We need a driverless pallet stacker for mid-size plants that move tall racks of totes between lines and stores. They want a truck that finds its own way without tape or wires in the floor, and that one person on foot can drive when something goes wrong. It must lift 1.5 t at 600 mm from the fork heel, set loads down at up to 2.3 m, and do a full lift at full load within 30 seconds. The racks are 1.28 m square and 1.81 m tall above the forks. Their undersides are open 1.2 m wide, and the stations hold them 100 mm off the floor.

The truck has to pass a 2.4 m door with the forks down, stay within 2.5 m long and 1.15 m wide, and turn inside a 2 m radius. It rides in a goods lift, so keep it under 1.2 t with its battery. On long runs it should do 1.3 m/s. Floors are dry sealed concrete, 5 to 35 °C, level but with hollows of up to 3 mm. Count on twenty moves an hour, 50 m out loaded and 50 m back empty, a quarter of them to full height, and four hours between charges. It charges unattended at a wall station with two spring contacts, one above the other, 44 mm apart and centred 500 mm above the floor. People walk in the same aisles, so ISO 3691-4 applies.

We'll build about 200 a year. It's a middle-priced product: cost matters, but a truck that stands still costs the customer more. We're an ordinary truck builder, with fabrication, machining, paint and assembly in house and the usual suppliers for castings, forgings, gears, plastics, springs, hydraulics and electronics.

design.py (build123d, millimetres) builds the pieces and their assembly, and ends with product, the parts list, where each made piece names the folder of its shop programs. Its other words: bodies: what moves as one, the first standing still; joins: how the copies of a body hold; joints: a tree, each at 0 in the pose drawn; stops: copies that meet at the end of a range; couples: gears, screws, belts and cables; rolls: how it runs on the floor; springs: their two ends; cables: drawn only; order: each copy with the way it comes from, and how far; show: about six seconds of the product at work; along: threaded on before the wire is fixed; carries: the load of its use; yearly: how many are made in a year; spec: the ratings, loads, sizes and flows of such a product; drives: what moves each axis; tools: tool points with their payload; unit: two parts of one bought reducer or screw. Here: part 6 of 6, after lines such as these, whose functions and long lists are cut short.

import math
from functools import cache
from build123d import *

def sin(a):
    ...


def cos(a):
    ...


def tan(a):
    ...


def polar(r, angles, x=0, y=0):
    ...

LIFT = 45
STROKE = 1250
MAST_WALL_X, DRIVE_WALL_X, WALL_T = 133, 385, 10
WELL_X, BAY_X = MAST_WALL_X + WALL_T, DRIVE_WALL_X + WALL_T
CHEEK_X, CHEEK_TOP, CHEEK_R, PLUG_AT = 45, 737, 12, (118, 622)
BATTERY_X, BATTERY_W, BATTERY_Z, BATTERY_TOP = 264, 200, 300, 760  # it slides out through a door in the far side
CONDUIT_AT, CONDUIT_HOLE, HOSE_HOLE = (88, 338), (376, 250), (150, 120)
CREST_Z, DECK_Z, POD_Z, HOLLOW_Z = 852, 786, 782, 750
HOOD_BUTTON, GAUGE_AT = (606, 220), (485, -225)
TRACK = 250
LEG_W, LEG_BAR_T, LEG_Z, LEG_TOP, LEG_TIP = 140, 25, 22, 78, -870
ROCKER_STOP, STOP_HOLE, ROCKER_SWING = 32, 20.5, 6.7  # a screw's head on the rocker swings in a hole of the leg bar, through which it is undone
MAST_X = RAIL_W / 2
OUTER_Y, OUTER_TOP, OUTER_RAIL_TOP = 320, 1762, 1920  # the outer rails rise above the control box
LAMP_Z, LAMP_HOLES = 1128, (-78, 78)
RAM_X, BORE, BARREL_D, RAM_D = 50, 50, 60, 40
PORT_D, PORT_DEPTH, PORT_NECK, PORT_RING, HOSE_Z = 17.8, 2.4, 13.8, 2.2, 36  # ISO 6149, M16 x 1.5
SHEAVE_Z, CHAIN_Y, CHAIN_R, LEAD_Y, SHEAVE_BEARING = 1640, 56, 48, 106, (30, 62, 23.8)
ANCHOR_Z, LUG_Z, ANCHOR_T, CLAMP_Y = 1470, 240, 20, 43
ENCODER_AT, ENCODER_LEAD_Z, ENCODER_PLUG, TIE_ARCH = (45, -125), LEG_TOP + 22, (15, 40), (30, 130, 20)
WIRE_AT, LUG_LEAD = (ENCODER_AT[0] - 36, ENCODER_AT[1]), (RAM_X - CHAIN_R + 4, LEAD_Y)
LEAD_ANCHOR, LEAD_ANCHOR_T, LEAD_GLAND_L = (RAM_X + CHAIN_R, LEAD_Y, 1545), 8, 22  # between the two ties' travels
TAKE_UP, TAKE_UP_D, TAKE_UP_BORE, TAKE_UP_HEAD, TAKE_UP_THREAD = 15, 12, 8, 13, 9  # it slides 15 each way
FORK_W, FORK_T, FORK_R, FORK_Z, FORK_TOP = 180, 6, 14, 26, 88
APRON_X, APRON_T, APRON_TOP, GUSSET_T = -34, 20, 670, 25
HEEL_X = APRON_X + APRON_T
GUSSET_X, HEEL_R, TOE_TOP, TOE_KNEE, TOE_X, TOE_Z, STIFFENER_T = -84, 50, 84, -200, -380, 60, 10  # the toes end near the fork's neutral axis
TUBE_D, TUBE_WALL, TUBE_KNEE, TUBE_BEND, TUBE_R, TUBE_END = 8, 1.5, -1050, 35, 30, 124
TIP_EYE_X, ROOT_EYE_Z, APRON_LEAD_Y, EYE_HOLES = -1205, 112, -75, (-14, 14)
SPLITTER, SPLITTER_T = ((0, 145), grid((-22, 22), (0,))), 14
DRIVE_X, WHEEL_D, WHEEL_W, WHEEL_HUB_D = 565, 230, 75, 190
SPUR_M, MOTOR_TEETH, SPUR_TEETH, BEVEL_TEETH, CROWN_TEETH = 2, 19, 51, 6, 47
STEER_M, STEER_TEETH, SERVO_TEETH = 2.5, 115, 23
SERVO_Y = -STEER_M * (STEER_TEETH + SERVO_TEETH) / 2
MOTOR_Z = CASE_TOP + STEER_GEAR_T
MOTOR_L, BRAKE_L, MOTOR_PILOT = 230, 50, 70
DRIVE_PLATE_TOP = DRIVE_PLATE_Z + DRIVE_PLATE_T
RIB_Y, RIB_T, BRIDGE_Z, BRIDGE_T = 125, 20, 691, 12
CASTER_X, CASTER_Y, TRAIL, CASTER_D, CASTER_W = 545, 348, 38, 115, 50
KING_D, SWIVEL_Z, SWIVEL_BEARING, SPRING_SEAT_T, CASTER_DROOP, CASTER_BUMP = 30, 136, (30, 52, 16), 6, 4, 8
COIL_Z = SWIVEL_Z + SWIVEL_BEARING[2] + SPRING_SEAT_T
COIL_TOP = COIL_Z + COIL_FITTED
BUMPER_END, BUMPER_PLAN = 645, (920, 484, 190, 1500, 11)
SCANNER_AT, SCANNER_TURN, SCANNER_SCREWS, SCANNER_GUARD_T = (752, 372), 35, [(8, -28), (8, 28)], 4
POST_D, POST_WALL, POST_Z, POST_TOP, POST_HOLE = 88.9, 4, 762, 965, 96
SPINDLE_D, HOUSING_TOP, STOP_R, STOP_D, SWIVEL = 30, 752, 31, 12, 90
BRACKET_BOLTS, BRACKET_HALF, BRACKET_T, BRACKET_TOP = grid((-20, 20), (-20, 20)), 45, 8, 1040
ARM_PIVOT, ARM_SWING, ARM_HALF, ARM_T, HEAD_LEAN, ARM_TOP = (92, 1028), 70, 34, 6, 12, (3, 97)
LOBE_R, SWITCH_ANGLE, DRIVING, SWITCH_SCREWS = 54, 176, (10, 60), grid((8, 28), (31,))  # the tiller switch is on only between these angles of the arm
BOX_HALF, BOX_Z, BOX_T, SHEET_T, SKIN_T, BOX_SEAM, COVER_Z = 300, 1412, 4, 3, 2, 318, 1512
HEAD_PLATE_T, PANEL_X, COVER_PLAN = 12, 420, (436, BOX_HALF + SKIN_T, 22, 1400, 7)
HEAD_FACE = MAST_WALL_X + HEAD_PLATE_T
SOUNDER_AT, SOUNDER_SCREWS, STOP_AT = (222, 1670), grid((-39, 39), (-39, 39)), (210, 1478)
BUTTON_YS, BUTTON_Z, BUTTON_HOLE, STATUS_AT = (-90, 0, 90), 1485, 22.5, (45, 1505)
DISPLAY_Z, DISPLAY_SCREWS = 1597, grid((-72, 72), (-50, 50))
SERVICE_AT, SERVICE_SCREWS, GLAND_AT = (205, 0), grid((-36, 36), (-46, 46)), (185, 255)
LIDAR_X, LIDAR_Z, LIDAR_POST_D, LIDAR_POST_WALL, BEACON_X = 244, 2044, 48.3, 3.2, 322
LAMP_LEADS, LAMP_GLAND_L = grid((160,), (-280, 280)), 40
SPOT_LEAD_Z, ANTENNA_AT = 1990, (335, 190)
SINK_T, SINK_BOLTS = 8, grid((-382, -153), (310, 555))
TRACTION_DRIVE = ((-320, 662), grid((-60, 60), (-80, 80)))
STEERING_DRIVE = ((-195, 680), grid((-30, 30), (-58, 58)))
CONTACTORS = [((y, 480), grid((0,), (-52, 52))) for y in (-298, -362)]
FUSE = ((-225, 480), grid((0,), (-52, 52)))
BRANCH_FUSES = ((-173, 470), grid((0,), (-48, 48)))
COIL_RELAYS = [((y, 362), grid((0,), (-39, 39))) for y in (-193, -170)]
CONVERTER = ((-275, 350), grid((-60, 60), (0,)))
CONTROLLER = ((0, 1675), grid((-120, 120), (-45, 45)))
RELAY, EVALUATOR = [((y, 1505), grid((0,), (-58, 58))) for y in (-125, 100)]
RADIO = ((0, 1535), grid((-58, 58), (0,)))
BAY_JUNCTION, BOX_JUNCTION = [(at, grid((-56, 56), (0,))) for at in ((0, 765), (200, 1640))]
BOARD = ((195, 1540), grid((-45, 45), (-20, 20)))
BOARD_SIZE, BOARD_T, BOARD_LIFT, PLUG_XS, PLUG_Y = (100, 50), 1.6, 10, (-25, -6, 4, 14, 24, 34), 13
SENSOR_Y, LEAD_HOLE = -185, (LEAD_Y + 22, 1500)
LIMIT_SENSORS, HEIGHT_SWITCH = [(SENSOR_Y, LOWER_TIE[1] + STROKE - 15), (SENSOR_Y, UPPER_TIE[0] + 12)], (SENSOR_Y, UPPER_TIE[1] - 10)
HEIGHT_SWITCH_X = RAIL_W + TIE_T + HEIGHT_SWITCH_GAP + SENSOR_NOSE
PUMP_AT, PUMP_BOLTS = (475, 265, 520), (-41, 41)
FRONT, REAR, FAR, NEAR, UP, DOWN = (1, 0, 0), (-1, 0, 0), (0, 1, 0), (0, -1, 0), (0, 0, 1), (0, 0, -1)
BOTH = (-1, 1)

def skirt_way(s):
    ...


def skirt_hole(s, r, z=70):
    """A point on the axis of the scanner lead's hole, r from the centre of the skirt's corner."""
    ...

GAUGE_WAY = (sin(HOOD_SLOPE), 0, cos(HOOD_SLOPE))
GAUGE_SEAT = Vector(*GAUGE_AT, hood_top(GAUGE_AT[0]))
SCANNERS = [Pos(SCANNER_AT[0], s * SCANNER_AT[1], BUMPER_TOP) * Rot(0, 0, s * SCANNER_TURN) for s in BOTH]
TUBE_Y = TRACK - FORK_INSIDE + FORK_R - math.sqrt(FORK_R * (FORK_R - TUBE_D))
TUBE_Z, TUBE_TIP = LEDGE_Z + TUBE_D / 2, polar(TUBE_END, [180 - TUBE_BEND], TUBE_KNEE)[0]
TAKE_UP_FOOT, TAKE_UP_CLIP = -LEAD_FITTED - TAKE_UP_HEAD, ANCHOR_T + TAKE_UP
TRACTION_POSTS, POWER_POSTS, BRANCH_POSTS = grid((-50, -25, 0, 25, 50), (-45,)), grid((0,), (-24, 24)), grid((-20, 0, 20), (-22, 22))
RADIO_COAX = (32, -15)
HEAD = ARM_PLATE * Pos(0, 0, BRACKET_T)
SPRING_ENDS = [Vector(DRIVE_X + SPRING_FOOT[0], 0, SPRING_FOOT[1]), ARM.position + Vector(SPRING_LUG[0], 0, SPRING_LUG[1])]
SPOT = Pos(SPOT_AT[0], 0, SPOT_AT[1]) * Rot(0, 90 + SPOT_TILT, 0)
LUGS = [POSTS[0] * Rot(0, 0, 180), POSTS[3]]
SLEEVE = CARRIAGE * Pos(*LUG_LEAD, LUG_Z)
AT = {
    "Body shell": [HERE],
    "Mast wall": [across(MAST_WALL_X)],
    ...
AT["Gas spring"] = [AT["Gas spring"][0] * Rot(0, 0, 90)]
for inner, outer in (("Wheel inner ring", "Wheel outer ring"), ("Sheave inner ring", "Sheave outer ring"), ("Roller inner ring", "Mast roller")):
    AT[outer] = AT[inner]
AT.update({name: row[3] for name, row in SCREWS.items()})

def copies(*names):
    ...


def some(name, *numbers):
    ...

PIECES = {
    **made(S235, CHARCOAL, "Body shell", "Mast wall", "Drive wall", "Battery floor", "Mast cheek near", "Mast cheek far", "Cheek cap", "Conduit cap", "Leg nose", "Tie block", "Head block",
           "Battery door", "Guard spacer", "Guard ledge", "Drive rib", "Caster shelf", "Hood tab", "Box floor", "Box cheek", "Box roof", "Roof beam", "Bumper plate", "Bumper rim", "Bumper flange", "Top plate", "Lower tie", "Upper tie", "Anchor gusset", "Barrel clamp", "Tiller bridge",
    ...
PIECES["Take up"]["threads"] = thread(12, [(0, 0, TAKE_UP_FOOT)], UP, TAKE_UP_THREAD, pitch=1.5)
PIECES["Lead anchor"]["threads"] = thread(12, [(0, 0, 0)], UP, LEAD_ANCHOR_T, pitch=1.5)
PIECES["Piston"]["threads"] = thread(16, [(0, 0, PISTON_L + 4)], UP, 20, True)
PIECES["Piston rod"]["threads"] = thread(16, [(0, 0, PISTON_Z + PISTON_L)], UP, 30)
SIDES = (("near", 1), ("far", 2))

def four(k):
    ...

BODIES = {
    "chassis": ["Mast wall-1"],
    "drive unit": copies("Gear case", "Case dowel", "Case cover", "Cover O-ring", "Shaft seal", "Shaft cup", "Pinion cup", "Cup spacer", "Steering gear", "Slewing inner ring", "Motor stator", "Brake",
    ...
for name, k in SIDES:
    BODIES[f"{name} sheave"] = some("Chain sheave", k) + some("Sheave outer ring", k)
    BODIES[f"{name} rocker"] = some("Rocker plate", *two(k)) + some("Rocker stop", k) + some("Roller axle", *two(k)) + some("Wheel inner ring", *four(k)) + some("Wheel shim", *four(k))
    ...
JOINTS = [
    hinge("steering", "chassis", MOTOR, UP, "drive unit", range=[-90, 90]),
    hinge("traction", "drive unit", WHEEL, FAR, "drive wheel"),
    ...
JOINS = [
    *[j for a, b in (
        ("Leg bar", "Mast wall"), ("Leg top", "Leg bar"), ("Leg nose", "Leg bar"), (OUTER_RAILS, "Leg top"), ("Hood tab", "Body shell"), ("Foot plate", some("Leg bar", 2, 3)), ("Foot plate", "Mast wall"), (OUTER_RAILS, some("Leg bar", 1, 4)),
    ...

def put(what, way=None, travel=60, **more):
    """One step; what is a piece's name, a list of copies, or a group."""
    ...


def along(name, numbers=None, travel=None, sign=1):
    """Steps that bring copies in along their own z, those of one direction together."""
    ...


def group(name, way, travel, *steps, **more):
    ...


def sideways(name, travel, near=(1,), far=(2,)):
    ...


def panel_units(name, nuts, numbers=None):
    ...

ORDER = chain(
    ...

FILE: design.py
    group("box", FRONT, 200, put("Box floor"), sideways("Box cheek", 30), put("Button panel", FRONT, 120), put("Roof beam", UP), put("Box roof", UP),
          put("Sounder", NEAR), put("Fan", FAR), along("Grille screw"), put("Display", FRONT), along("Display screw"), along("Display nut", travel=8), panel_units("Push button", (1, 2, 3)), panel_units("Stop button", (4, 5), (1, 2)),
          along("Status lamp", travel=30), along("Status nut", travel=25),
          put(copies("Beacon", "Antenna"), UP), put(copies("Conduit gland", "Lamp gland"), DOWN), along("Panel nut", (6, 7, 11), 48, -1), along("Gland nut", travel=12), put("Service plate", DOWN), along("Service screw"),
          group("lidar post", UP, 30, put("Lidar post"), put("Post foot", DOWN), put("Post cap", UP)), along("Post screw"),
          along("Lamp grommet", travel=10), along("Roof grommet", travel=15),
          group("lidar plate", UP, 60, put("Lidar plate"), put("Spot bracket", DOWN), along("Spot bracket screw"), put(copies("Blue spot", "Spot lens"), FRONT, 80), along("Spot screw")),
          put(copies("Lidar base", "Lidar body", "Lidar head"), UP), along("Lidar screw")),
    along("Box screw"), put("Box shim", path=[[-18, 0, 0], [0, 0, -60], [400, 0, 0]]), along("Floor screw"), put("Box cover", FRONT, 130), along("Box cover screw"),
    put("Mast guard", path=[[4, 0, 0], [0, -650, 0]]), along("Wide washer", range(5, 13), 10), along("Guard screw"), along("Side lamp", travel=30), along("Lamp screw"),
    put("Battery", FAR, 800), along("Battery bolt"),
    put(["Hinge post-1", "Hinge leaf-1"], UP), put(["Hinge post-2", "Hinge leaf-2"], UP), along("Hinge screw"),
    group("lid", NEAR, 850, put("Battery lid"), put("Nut plate", DOWN, 30)), along("Lid screw"),
    group("tiller bracket", UP, 30, put("Bracket base"), sideways("Bracket cheek", 30)), along("Bracket bolt"),
    group("tiller arm", FRONT, 200, put("Arm top"), put("Arm side", DOWN, 30), put("Arm front", FRONT), along("Arm bush", travel=15), put(copies("Tiller head", "Belly switch", "Butterfly"), UP),
          along("Head screw"), put("Gas spring", DOWN, 60), put("Lug sleeve", DOWN, 60), put("Spring lug pin", NEAR, 80)),
    put("Arm shim", UP), put("Tiller pin", NEAR, 110), put("Tiller pin clip", FAR, 15), put("Foot sleeve", UP), put(copies("Arm stop", "Spring foot pin"), NEAR, 100),
    group("tiller cap", UP, 90, put("Bracket cap"), put("Tiller switch", DOWN), along("Cap screw", (5, 6))), along("Cap screw", four(1)),
    group("door", FAR, 60, put("Battery door"),
          put("Contact block", FAR), along("Wide washer", four(1), 10), along("Block screw"), put("Contact bar", FAR), put("Contact post", NEAR, 30), put("Cable lug", NEAR, 10),
          along("Contact washer", travel=10), along("Contact screw"), along("Lug screw")),
    along("Door screw"),
    group("hood", FRONT, 450, put("Hood"), along("Stop button", [3], 55), along("Key switch", travel=55), along("Battery gauge", travel=55), along("Panel nut", (8, 9, 10), 48, -1)),
    along("Wide washer", four(4), 10), along("Hood screw", four(1)),
    group("load", UP, 100, put("Rack base"), put("Rack frame", UP), put(copies("Tall tote stack")[:2], REAR, 800), put(copies("Tall tote stack")[2:], FRONT, 800),
          put(["Low tote stack-1"], REAR, 800), put(["Low tote stack-2"], FRONT, 800), put(some("Shelf box", 1, 3), UP, 250), put(some("Shelf box", 2, 4), UP, 100)),
)

# Supply: the battery's 24 V rail (200 Ah, 250 A fuse) feeds the drives and the pump through two main contactors in series, the steering drive behind a 40 A branch fuse.
# Keyed rail, 24 V, returning to battery minus: from ahead of the contactors through a 10 A branch fuse and a pole of the key switch, by the bay's junction, to both drives' key inputs,
# which run their logic and precharge them before the contactors close, and to the coil relays.
# The converter, behind a 23 A branch fuse and turned on by the keyed rail, gives the isolated 24 V rail (10 A) that feeds all the rest. Only relay contacts and the drives' isolated CAN link the two sides.
# Traction motor, 65 A rated and 200 A peak: traction drive (250 A), three 25 mm2 leads. Its safety encoder's lead ends at the bay's junction, which splits it to that drive's isolated input and the conduit.
# Steering servo, 20 A rated: steering drive (40 A), set to cap the torque at the rated 190 N m for the pinion's key, servo lead. Its absolute encoder's safe channel has a lead of its own to the bay's junction.
# Pump motor, 170 A: its own start relay, 35 mm2 leads.
# Brake, 1.3 A, lowering valve, 0.8 A, and start relay, 1 A: plus from the keyed rail through the making contacts of both coil relays in series, minus through the traction drive's three coil outputs
# to battery minus. The brake's lead takes both at the drive's plug, the other two at the bay's junction.
# Lidar, scanners' data, display, status lamp, radio, height encoder, limit sensors, tiller head and angle sensor: controller, by their own leads or through the conduit.
# The radio's antenna stands outside the steel box, on a coaxial lead. Slack chains: the controller shuts the lowering valve when the height encoder stands still while it is open.
# Blue spot, beacon, side lamps and sounder: driver board. Fan: straight from the box's junction.
# Safety relay, 23 of 28 inputs. Two channels each: three stop buttons, each scanner's OSSD pair, the edge evaluator (which watches the contact edge's 8.2 kOhm), the key switch, the tiller switch and
# the height switch; one each: the contactors' mirror contacts, the coil relays' breaking contacts and the reset button. Its motion monitor reads speed, direction and steering angle from the two encoders.
# Its 8 outputs, all on the isolated rail: the coils of the two contactors and of the two coil relays, and two pairs that choose both scanners' fields through their leads.
# Fields, for 0.2 s of delay and 0.69 m/s2, at a grip of 0.3: 2.2 m up to 1.5 m/s, steered under 10 degrees; 0.8 m, widened to the left or to the right, up to 0.8 m/s and 45 degrees; 0.3 m up to 0.3 m/s.
# It allows only 0.3 m/s forks first, steered past 45 degrees, with the forks above 300 (the upper tie has left the height switch) and in manual. Above a limit it drops contactors and coil relays.
# In manual, the scanners are muted and the truck drives only while the tiller switch is on: upright or right down, the tiller drops the brake. In automatic, the tiller switch must be off.
# A signal lead holds both supply cores and its signals, and is drawn as one sheath, without its plugs and lugs


def cable(d, finish, *points):
    """Points lie on the chassis until a body's name comes between them; each is (x, y, z) or ((x, y, z), direction)."""
    body, through = "chassis", []
    for p in points:
        if isinstance(p, str):
            body = p
        else:
            through.append([body, *(list(v) for v in (p if len(p) == 2 else [p]))])
    for k, p in enumerate(through):
        if len(p) == 2:
            a, here, b = (Vector(*through[min(max(k + i, 0), len(through) - 1)][1]) for i in (-1, 0, 1))
            p.append(list(sum(((v.normalized()) for v in (here - a, b - here) if v.length), Vector()).normalized()))
    return {"d": d, "finish": finish, "through": through}


def over_sheave(y):
    return ["inner mast", *[((x, y, z), (-sin(a), 0, cos(a))) for a in (0, 90, 180) for x, z in polar(CHAIN_R, [a], RAM_X, SHEAVE_Z + LIFT)]]


def lead(d, *points):
    return cable(d, "black rubber", *points)


def terminal(unit, u, v, w, face=BAY_X + SINK_T):
    return face + w, unit[0][0] + u, unit[0][1] + v


def leaving(at, way=FRONT):
    return at, way


def entering(at, way=FRONT):
    return at, tuple(-v for v in way)


def bay_plug(u, v=0):
    return entering(terminal(BAY_JUNCTION, u, v, 24, BAY_X))


def box_plug(u, v=0):
    return terminal(BOX_JUNCTION, u, v, 24, HEAD_FACE)


def controller_plug(u):
    return entering(terminal(CONTROLLER, u, -38, 86, HEAD_FACE))


def relay_plug(u, v=32):
    return entering(terminal(RELAY, u, v, 116, HEAD_FACE))


def evaluator_plug(v):
    return terminal(EVALUATOR, 0, v, 77, HEAD_FACE)


def board_plug(k):
    return entering(terminal(BOARD, PLUG_XS[k], PLUG_Y, BOARD_LIFT + BOARD_T + 7, HEAD_FACE))


def splitter_port(s, v):
    return HEEL_X + SPLITTER_T / 2, s * 36, SPLITTER[0][1] + v + RAISED


def in_tube(s):
    """Through a fork's cable tube, from the apron's back."""
    y, z, leg = s * TUBE_Y, TUBE_Z + RAISED, TUBE_R * tan(TUBE_BEND / 2)
    way = (-cos(TUBE_BEND), s * sin(TUBE_BEND), 0)
    return [((HEEL_X, y, z), REAR), ((TUBE_KNEE + leg, y, z), REAR), *[(tuple(Vector(TUBE_KNEE, y, z) + Vector(way) * far), way) for far in (leg, TUBE_END)]]


def floor_lead(s, k):
    """From the hole in the skirt up to the bay's junction."""
    return [*[entering(skirt_hole(s, r, 70 + k), skirt_way(s)) for r in (178, 152)], (662, s * 296, 130), (650, s * 200, 400), (630, s * 168, 620), (560, s * 160, 715), (478, s * 150, 722), (462, s * 70, 745), bay_plug(s * 40, k - 8)]


RED = "#b3261e rubber"
RAISED = 2 * LIFT
CHAIN_TOP, CHAIN_END, DROP_X = ANCHOR_Z + ANCHOR_T + 62, LUG_Z + ANCHOR_T + 62 + RAISED, RAM_X - CHAIN_R
PLUS, MINUS, *PHASES = [terminal(TRACTION_DRIVE, u, v, 70) for u, v in TRACTION_POSTS]
FUSE_OUT, FUSE_IN = [terminal(FUSE, u, v, 38) for u, v in POWER_POSTS]
LOGIC_IN, LOGIC_OUT, STEERING_IN, STEERING_OUT, KEYED_IN, KEYED_OUT = [terminal(BRANCH_FUSES, u, v, 38) for u, v in BRANCH_POSTS]
CONTACTOR_IN, LINK_IN, LINK_OUT, CONTACTOR_OUT = [terminal(unit, u, v, 74) for unit in CONTACTORS for u, v in POWER_POSTS]
COILS = [terminal(unit, 17, 0, 68) for unit in CONTACTORS]
RELAY_INS, RELAY_OUTS, RELAY_PLUGS = [[terminal(unit, 0, v, 64) for unit in COIL_RELAYS] for v in (0, -17, 17)]
TAKE_UP_END = LUG_Z + RAISED + TAKE_UP_FOOT - LEAD_GLAND_L
CABLES = [
    # Leaf chains BL444 (44 kN each), the lift hose and the height encoder's wire; the chains are drawn as round cords
    *[cable(11.5, "blackened steel", ((RAM_X + CHAIN_R, y, CHAIN_TOP), UP), *over_sheave(y), "carriage", ((DROP_X, y, CHAIN_END), DOWN)) for y in (-CHAIN_Y, CHAIN_Y)],
    lead(14, leaving((RAM_X + 34, 0, HOSE_Z)), ((WELL_X + 10, 0, 42), FRONT), (270, 70, 80), ((DRIVE_WALL_X, HOSE_HOLE[0] - 6, HOSE_HOLE[1]), FRONT), ((462, 146, 200), UP), ((475, 144, 470), UP),
         entering((PUMP_AT[0], PUMP_AT[1] - 78, PUMP_AT[2]), NEAR)),
    cable(1, "steel", ((*WIRE_AT, LEG_TOP + 94), UP), "carriage", ((*WIRE_AT, LUG_Z + RAISED), UP)),
    # Power: battery, fuse, contactor, drives, pump, converter and charging contacts
    cable(12, RED, leaving((330, -212, 780)), ((420, -200, 782), FRONT), ((484, -212, 715), DOWN), ((490, -228, 555), DOWN), entering(FUSE_IN)),
    lead(12, leaving((330, -236, 780)), ((440, -262, 783), FRONT), ((522, -315, 700), DOWN), ((518, -342, 660), DOWN), entering(MINUS)),
    cable(12, RED, leaving(FUSE_OUT), ((478, -225, 456), FRONT), ((514, -262, 456), NEAR), entering(CONTACTOR_IN)),
    cable(12, RED, leaving(LINK_IN), ((518, -330, 480), (0, -0.8, -0.6)), entering(LINK_OUT)),
    cable(12, RED, leaving(CONTACTOR_OUT), ((530, -366, 560), UP), entering(PLUS)),
    cable(12, RED, leaving(CONTACTOR_OUT), (525, -335, 540), ((545, -285, 600), UP), (520, -235, 690), ((470, -140, 722), FAR), ((470, 130, 722), FAR), (535, 195, 724), entering((551, PUMP_AT[1], 680), UP)),
    lead(12, leaving((PUMP_AT[0] - 20, PUMP_AT[1], 754), UP), ((410, 262, 796), REAR), ((370, 255, 796), REAR), ((310, 170, 790), NEAR), entering((300, -195, 778), FAR)),
    cable(6, RED, leaving(CONTACTOR_OUT), ((508, -335, 520), FAR), (512, -240, 500), (490, -186, 456), entering(STEERING_IN)),
    cable(6, RED, leaving(STEERING_OUT), ((470, -176, 530), UP), ((478, -212, 620), UP), entering(terminal(STEERING_DRIVE, -20, -30, 48))),
    lead(6, leaving(MINUS), (505, -310, 645), (498, -205, 655), entering(terminal(STEERING_DRIVE, 20, -30, 48))),
    cable(5, RED, leaving(FUSE_OUT), ((460, -209, 452), FAR), entering(LOGIC_IN)),
    cable(5, RED, leaving(LOGIC_OUT), ((488, -199, 455), DOWN), ((480, -240, 400), DOWN), entering(terminal(CONVERTER, 20, 20, 38))),
    cable(4, RED, leaving(FUSE_OUT), ((476, -190, 436), FAR), entering(KEYED_IN)),
    cable(4, RED, leaving(KEYED_OUT), ((462, -150, 520), UP), ((452, -140, 680), UP), (456, -100, 742), bay_plug(-40, -20)),
    lead(5, leaving(MINUS), ((500, -382, 580), DOWN), ((498, -382, 430), DOWN), (490, -325, 380), entering(terminal(CONVERTER, -20, 20, 38))),
    lead(7, leaving(terminal(CONVERTER, 0, 20, 38)), ((470, -262, 410), UP), ((458, -256, 540), UP), (462, -160, 600), (468, -150, 700), (462, -90, 750), bay_plug(-28, 8)),
    *[cable(10, finish, leaving(tuple((lug * Pos(32, 0, 5)).position), (s, 0, 0)), ((BATTERY_X + s * 100, 384, lug.position.Z + 34), UP), ((BATTERY_X + s * 72, 366, 735), UP), ((270 + s * 62, 320, 776), NEAR),
            ((270 + s * 58, 263, 774), NEAR), entering((270 + s * 20, 225, 772), (s, 0, 0))) for finish, s, lug in zip((RED, "black rubber"), BOTH, LUGS)],
    # Motors: the traction motor's, the brake's and the encoder's leads loop over the steering axis
    *[lead(10, "drive unit", leaving((DRIVE_X + x, 80, MOTOR_Z + 217), UP), ((DRIVE_X + x, 80, 590), UP), ((DRIVE_X + x, 25, 642), NEAR), "chassis", ((DRIVE_X + x, -RIB_Y, 618), NEAR),
           (DRIVE_X + x - 8, post[1] + 55, 618), entering(post)) for x, post in zip((22, 0, -22), PHASES)],
    *[lead(6, "drive unit", leaving((DRIVE_X + x, y, MOTOR_Z + MOTOR_L + z), FAR), ((DRIVE_X + x, y + 22, MOTOR_Z + MOTOR_L + z + 22), UP), ((DRIVE_X + x, 25, 642), NEAR),
           "chassis", ((DRIVE_X + x, -RIB_Y, 618), NEAR), *way)
      for x, y, z, way in ((11, 63, 20, [(DRIVE_X - 4, -235, 650), (505, -295, 700), entering(terminal(TRACTION_DRIVE, 5, 42, 64))]),
                           (-11, 26, BRAKE_L + 8, [((DRIVE_X - 22, -160, 655), UP), (490, -150, 722), (456, -85, 764), bay_plug(-28, 20)]))],
    lead(5, leaving((DRIVE_X - 28, SERVO_Y, DRIVE_PLATE_TOP + 220), REAR), ((510, -166, 615), UP), (480, -160, 720), (448, -100, 772), bay_plug(-40, 20)),
    lead(9, leaving((DRIVE_X - 44, SERVO_Y, DRIVE_PLATE_TOP + 182), REAR), ((486, -185, 580), UP), ((486, -205, 668), UP), entering(terminal(STEERING_DRIVE, -12, 25, 42))),
    # The drive bay's signals
    lead(6, leaving(terminal(TRACTION_DRIVE, -15, 42, 64)), (496, -300, 728), (475, -190, 738), (455, -100, 765), bay_plug(-40, 8)),
    lead(6, leaving(terminal(STEERING_DRIVE, 12, 25, 42)), (472, -150, 730), (458, -70, 758), bay_plug(-16, 8)),
    lead(5, leaving(COILS[0]), ((500, -276, 510), UP), (505, -245, 690), (476, -140, 735), (460, -50, 755), bay_plug(-16, -8)),
    lead(5, leaving(COILS[1]), ((492, -335, 510), UP), (492, -300, 570), (512, -252, 690), (482, -140, 738), (464, -50, 762), bay_plug(-10, 0)),
    *[lead(5, leaving(at), ((x, y, 420), UP), ((x - 8, y + 4, 560), UP), (x - 22, -146, 700), (x - 34, -95, 738), bay_plug(u, -20)) for at, x, y, u in zip(RELAY_PLUGS, (506, 498), (-152, -144), (-16, -28))],
    cable(4, RED, leaving(RELAY_OUTS[0]), ((490, -181, 353), (0, 0.8, 0.6)), entering(RELAY_INS[1])),
    cable(4, RED, leaving(RELAY_OUTS[1]), ((506, -215, 352), NEAR), ((512, -268, 420), UP), ((532, -262, 540), UP), (536, -290, 680), entering(terminal(TRACTION_DRIVE, 20, 42, 64))),
    lead(5, leaving((PUMP_AT[0] + 117, PUMP_AT[1] + 25, PUMP_AT[2])), ((612, 270, 560), UP), (590, 205, 680), (480, 165, 735), (458, 70, 760), bay_plug(28, 8)),
    lead(5, leaving((551, PUMP_AT[1] - 23, 650), NEAR), (535, 195, 690), (474, 150, 730), (456, 55, 755), bay_plug(16, 8)),
    *[lead(5, leaving((HOOD_BUTTON[0], s * HOOD_BUTTON[1], HOLLOW_Z - 48), DOWN), (575, s * 200, 680), (484, s * 155, 712), (464, s * 60, 742), bay_plug(s * 28, -8)) for s in BOTH],
    lead(5, leaving(tuple(GAUGE_SEAT - Vector(GAUGE_WAY) * 48), tuple(-Vector(GAUGE_WAY))), (462, -195, 748), (456, -60, 772), bay_plug(-4, 8)),
    lead(5, leaving((DRIVE_X - 33, 0, BRIDGE_Z - 12), REAR), ((490, 0, 679), REAR), ((462, 0, 720), UP), bay_plug(-4, -8)),
    lead(6, "tiller arm", (tuple(HEAD.position), tuple(-Plane(HEAD).z_dir)), (650, 8, 1082), "tiller post", (622, 15, 1052), (585, 17, 1015), ((DRIVE_X + 3, 6, POST_TOP + 4), DOWN), ((DRIVE_X + 3, 0, POST_Z), DOWN),
         ((DRIVE_X + 3, 0, BRIDGE_Z - 18), DOWN), "chassis", ((DRIVE_X - 18, 2, 652), REAR), ((DRIVE_X - 60, 8, 655), REAR), ((455, 10, 710), UP), bay_plug(6, -8)),
    lead(4, "tiller post", leaving((DRIVE_X, SWITCH_SCREWS[0][1], BRACKET_TOP - 8), REAR), ((DRIVE_X - 16, 27, 1016), DOWN), (DRIVE_X - 12, 15, 990), ((DRIVE_X - 4, 5, POST_TOP + 4), DOWN),
         ((DRIVE_X - 4, 0, POST_Z), DOWN), ((DRIVE_X - 4, 0, BRIDGE_Z - 22), DOWN), "chassis", ((DRIVE_X - 18, 7, 657), REAR), ((DRIVE_X - 60, 16, 657), REAR), ((455, 18, 710), UP), bay_plug(10, 0)),
    *[lead(5, (tuple((at * Pos(-14, 0, SCANNER_GUARD_T)).position), DOWN), *floor_lead(s, 3)) for s, at in zip(BOTH, SCANNERS)],
    lead(4, leaving((BUMPER_END, BUMPER_PLAN[1] + 5, 66), REAR), ((630, 468, 66), NEAR), ((665, 445, 66), FRONT), (722, 385, 66), *floor_lead(1, -3)),
    lead(5, leaving((ENCODER_AT[0] + 36 + ENCODER_PLUG[1], ENCODER_AT[1], ENCODER_LEAD_Z)), ((MAST_WALL_X - 5, ENCODER_AT[1], ENCODER_LEAD_Z), FRONT), ((WELL_X + 10, ENCODER_AT[1], ENCODER_LEAD_Z), FRONT), (270, 20, 110), ((DRIVE_WALL_X, HOSE_HOLE[0] + 12, HOSE_HOLE[1]), FRONT),
         ((418, 168, 160), UP), ((418, 168, 690), UP), (452, 100, 752), bay_plug(40, 8)),
    # The harness in its conduit, from the control box to the drive bay
    lead(16, leaving(box_plug(32)), ((232, 236, 1585), DOWN), (205, 250, 1530), ((*GLAND_AT, BOX_Z + 14), DOWN), ((*GLAND_AT, BOX_Z - 24), DOWN), (166, 308, 1315), (118, 336, 1255), ((*CONDUIT_AT, 1170), DOWN),
         ((*CONDUIT_AT, CHEEK_TOP - 10), DOWN), ((80, CONDUIT_HOLE[0], 305), DOWN), ((MAST_WALL_X - 2, *CONDUIT_HOLE), FRONT), ((BAY_X + 2, *CONDUIT_HOLE), FRONT), ((450, 376, 305), UP),
         ((450, 376, 680), UP), (436, 345, 752), ((428, 265, 770), NEAR),
         ((448, 145, 765), NEAR), ((474, 65, 755), NEAR), bay_plug(16, -8)),
    # In the control box
    lead(8, leaving(box_plug(-38, 8)), (240, 150, 1645), (268, 115, 1640), controller_plug(86)),
    lead(7, leaving(box_plug(-22, -8)), (255, 150, 1590), (305, 0, 1560), (300, -90, 1540), relay_plug(12)),
    lead(6, leaving(box_plug(-22, -20)), (262, 150, 1576), (316, 0, 1548), (312, -70, 1532), relay_plug(30)),
    lead(5, leaving((HEIGHT_SWITCH_X + 28, *HEIGHT_SWITCH)), ((250, -195, 1670), DOWN), ((300, -172, 1575), DOWN), relay_plug(-30)),
    lead(4, leaving(box_plug(-38, -8)), (235, 140, 1600), (250, 108, 1562), entering(evaluator_plug(38))),
    lead(5, leaving(evaluator_plug(24)), (275, 60, 1528), (300, -85, 1530), relay_plug(6, 26)),
    lead(5, leaving(relay_plug(-6, 38)[0]), ((290, -110, 1590), UP), controller_plug(-56)),
    lead(5, leaving((*ANTENNA_AT, OUTER_TOP - 48), DOWN), (320, 140, 1610), (245, 45, 1525), entering(terminal(RADIO, *RADIO_COAX, 40, HEAD_FACE))),
    lead(7, leaving(box_plug(-6, -8)), ((212, 175, 1595), DOWN), board_plug(0)),
    lead(5, leaving(terminal(RADIO, 0, 17, 34, HEAD_FACE)), ((268, 0, 1595), UP), controller_plug(0)),
    lead(6, leaving((PANEL_X - 30, 0, DISPLAY_Z), REAR), controller_plug(14)),
    *[lead(4, leaving((PANEL_X - 48, y, BUTTON_Z), REAR), ((325, y / 2 + 10, 1565), UP), controller_plug(42 + y / 9)) for y in BUTTON_YS],
    lead(3, leaving((PANEL_X - 22, *STATUS_AT), REAR), ((335, 45, 1570), UP), controller_plug(60)),
    lead(5, leaving((STOP_AT[0], 48 - BOX_HALF, STOP_AT[1]), FAR), (255, -205, 1490), (296, -165, 1525), relay_plug(-12)),
    lead(5, leaving((STOP_AT[0], BOX_HALF - 48, STOP_AT[1]), NEAR), (290, 100, 1490), (305, -85, 1520), relay_plug(0)),
    *[lead(5, leaving((HEAD_FACE + 28, y, z)), (265, y + 5, z + 30), (285, -125, 1625), controller_plug(u)) for (y, z), u in zip(LIMIT_SENSORS, (-74, -86))],
    lead(7, ((LIDAR_X - 5, 0, LIDAR_Z), DOWN), ((LIDAR_X - 3, 0, OUTER_TOP - 10), DOWN), ((272, -20, 1670), DOWN), controller_plug(-28)),
    lead(4, leaving(tuple((SPOT * Pos(20, 0, -24)).position), REAR), (300, 0, 1997), ((LIDAR_X + 26, 0, SPOT_LEAD_Z), REAR), ((LIDAR_X + 6, 0, SPOT_LEAD_Z - 22), DOWN), ((LIDAR_X + 6, 0, OUTER_TOP - 10), DOWN),
         (270, 90, 1690), (225, 165, 1580), board_plug(1)),
    lead(4, leaving((BEACON_X, 0, OUTER_TOP - 48), DOWN), (300, 90, 1660), (225, 180, 1575), board_plug(2)),
    lead(4, leaving((SOUNDER_AT[0], 38 - BOX_HALF, SOUNDER_AT[1]), FAR), (290, -130, 1680), (295, 100, 1640), (225, 195, 1572), board_plug(3)),
    lead(4, leaving((SOUNDER_AT[0], BOX_HALF - 25, SOUNDER_AT[1]), NEAR), (232, 250, 1640), entering(box_plug(10, 8))),
    *[lead(4, ((MAST_X, s * (OUTER_Y + 3), LAMP_Z + 91), UP), ((85, s * (OUTER_Y + 3), 1245), FRONT), (112, s * (OUTER_Y + 2), 1256), ((124, s * 312, 1285), UP),
           (146, s * 308, 1320), ((160, s * 280, BOX_Z - LAMP_GLAND_L), UP), ((160, s * 280, BOX_Z + 12), UP), *way, board_plug(k))
      for s, k, way in ((-1, 4, [(215, -230, 1440), (285, -140, 1435), (275, 130, 1470), (205, 215, 1545)]), (1, 5, [(178, 268, 1460), (195, 245, 1535)]))],
    # Fork sensors: one lead rises from its anchor, runs over its sheave beside the far chain and down through the take-up, and hangs in a loop from there to the splitter
    lead(6, leaving(controller_plug(70)[0]), (266, 104, 1606), ((250, LEAD_HOLE[0], 1535), DOWN), ((200, *LEAD_HOLE), REAR), ((MAST_WALL_X - 2, *LEAD_HOLE), REAR), ((*LEAD_ANCHOR[:2], LEAD_ANCHOR[2] - 5), UP),
         ((*LEAD_ANCHOR[:2], LEAD_ANCHOR[2] + LEAD_ANCHOR_T + LEAD_GLAND_L), UP), *over_sheave(LEAD_Y), "take-up", ((*LUG_LEAD, LUG_Z + RAISED + TAKE_UP_CLIP + 4), DOWN), ((*LUG_LEAD, TAKE_UP_END), DOWN),
         "carriage", ((LUG_LEAD[0], 84, 112 + RAISED), NEAR), ((2, 62, 132 + RAISED), UP), entering(splitter_port(1, 8), FAR)),
    lead(4, "carriage", leaving(splitter_port(-1, -8), NEAR), ((5, -62, 128 + RAISED), (0.3, -0.4, -0.9)), *[((x, APRON_LEAD_Y, ROOT_EYE_Z + RAISED), REAR) for x in (HEEL_X, APRON_X)],
         entering((APRON_X - 12, -21, ROOT_EYE_Z + RAISED), NEAR)),
    *[lead(4, "carriage", leaving(splitter_port(s, -8 * s), (0, s, 0)), ((HEEL_X + 4, s * 130, 130 + RAISED), (0, s * 0.9, -0.4)), ((HEEL_X + 15, s * (TUBE_Y - 6), TUBE_Z + 18 + RAISED), DOWN), *in_tube(s),
           entering((TIP_EYE_X + 12, s * TRACK, 74 + RAISED))) for s in BOTH],
]

product = {
    "name": "Autonomous pallet stacker, 1.5 t",
    "yearly": 200,

    "pieces": PIECES,
    "bodies": BODIES,
    "joints": JOINTS,
    "joins": JOINS,
    "stops": [
        {"joint": "lift", "at": -LIFT, "between": ["Piston-1", "Cylinder base-1"]},
        {"joint": "lift", "at": STROKE - LIFT, "between": ["Piston-1", "Cylinder gland-1"]},
        {"joint": "take-up", "at": -TAKE_UP, "between": ["Take up clip-1", "Chain lug-1"]},
        {"joint": "take-up", "at": TAKE_UP, "between": ["Take up-1", "Chain lug-1"]},
        {"joint": "tiller swivel", "at": -SWIVEL, "between": ["Swivel stop-3", "Swivel stop-1"]},
        {"joint": "tiller swivel", "at": SWIVEL, "between": ["Swivel stop-3", "Swivel stop-2"]},
        {"joint": "tiller", "at": 0, "between": ["Arm side-1", "Arm stop-1"]},
        {"joint": "tiller", "at": ARM_SWING, "between": ["Arm side-1", "Arm stop-1"]},
        *[{"joint": f"{name} rocker", "at": s * ROCKER_SWING, "between": [f"Rocker stop-{k}", f"Leg bar-{3 * k - 2}"]} for name, k in SIDES for s in BOTH],
        *[{"joint": f"{name} suspension", "at": -CASTER_DROOP, "between": [f"King pin clip-{k}", f"Caster bush-{2 * k}"]} for name, k in SIDES],
        *[{"joint": f"{name} suspension", "at": CASTER_BUMP, "between": [f"Spring seat-{k}", f"Caster housing-{k}"]} for name, k in SIDES],
        {"joint": "lid", "at": 0, "between": ["Battery lid-1", "Body shell-1"]},
    ],
    "couples": [
        # The bevel pair is bought as a lapped set, not as a whole gearbox; its teeth are drawn as cones
        {"follows": "bevel shaft", "drive": "traction", "ratio": -CROWN_TEETH / BEVEL_TEETH, "between": ["Bevel pinion-1", "Crown wheel-1"], "unit": True},
        {"follows": "motor rotor", "drive": "bevel shaft", "ratio": -SPUR_TEETH / MOTOR_TEETH, "between": ["Motor pinion-1", "Spur wheel-1"]},
        {"follows": "steering pinion", "drive": "steering", "ratio": -STEER_TEETH / SERVO_TEETH, "between": ["Steering pinion-1", "Steering gear-1"]},
        {"follows": "forks", "drive": "lift", "ratio": 1, "cable": True},  # two leaf chains over the sheaves
    ],
    "springs": [{"copy": "Gas spring-1", "from": ["tiller post", list(SPRING_ENDS[0])], "to": ["tiller arm", list(SPRING_ENDS[1])]},
                {"copy": "Lead spring-1", "from": ["take-up", list(AT["Lead spring"][0].position)], "to": ["carriage", list(SLEEVE.position)]},
                *[{"copy": f"Caster spring-{k}", "from": [f"{name} suspension", [CASTER_X, s * CASTER_Y, COIL_Z]], "to": ["chassis", [CASTER_X, s * CASTER_Y, COIL_TOP]]} for (name, k), s in zip(SIDES, BOTH)]],
    "rolls": {"along": FRONT, "driven_by": "traction", "wheels": [["traction", "Drive tread-1"], *[[f"load roller {k}", f"Roller tread-{k}"] for k in range(1, 5)],
                                                                  *[[f"{name} caster wheel", f"Caster tread-{k}"] for name, k in SIDES]]},
    "drives": [
        {"joint": "traction", "by": ["Motor stator-1", "Motor rotor-1"], "rated": 105, "peak": 300, "speed": 750, "brake": True},  # 5.5 N m x 21 x 0.92
        {"joint": "steering", "by": ["Steering servo-1", "Servo shaft-1"], "rated": 190, "peak": 190, "speed": 70},  # 40 N m at the reducer x 5 x 0.95, where the steering drive caps it
        # 180 and 200 bar on a 50 bore, at 6 l/min. The ram only pushes and comes down by weight; what holds it is the pump unit's check valve, not a brake
        {"joint": "lift", "by": ["Barrel-1", "Piston rod-1"], "rated": 35000, "peak": 39000, "speed": 50, "brake": True},
    ],
    "tools": [{"on": "Fork-1", "at": [GUSSET_X - 600, 0, FORK_TOP + 2 * LIFT], "payload_kg": 1500}],
    "carries": [{"on": ["Fork-1", "Fork-2"], "newtons": 14715}],
    "cables": CABLES,
    "order": ORDER,
    "show": [
        {"move": {"traction": 300}, "seconds": 1.2},
        {"move": {"steering": 60}, "seconds": 0.8},
        {"move": {"steering": 0}, "seconds": 0.6},
        {"move": {"lift": 900}, "seconds": 1.8},
        {"move": {"traction": 0}, "seconds": 1},
        {"move": {"lift": 0}, "seconds": 1.4},
    ],
    "spec": {"grams": 1027000, "volts": 24, "loads": [{"in": "Barrel-1", "bar": 200}]},
}
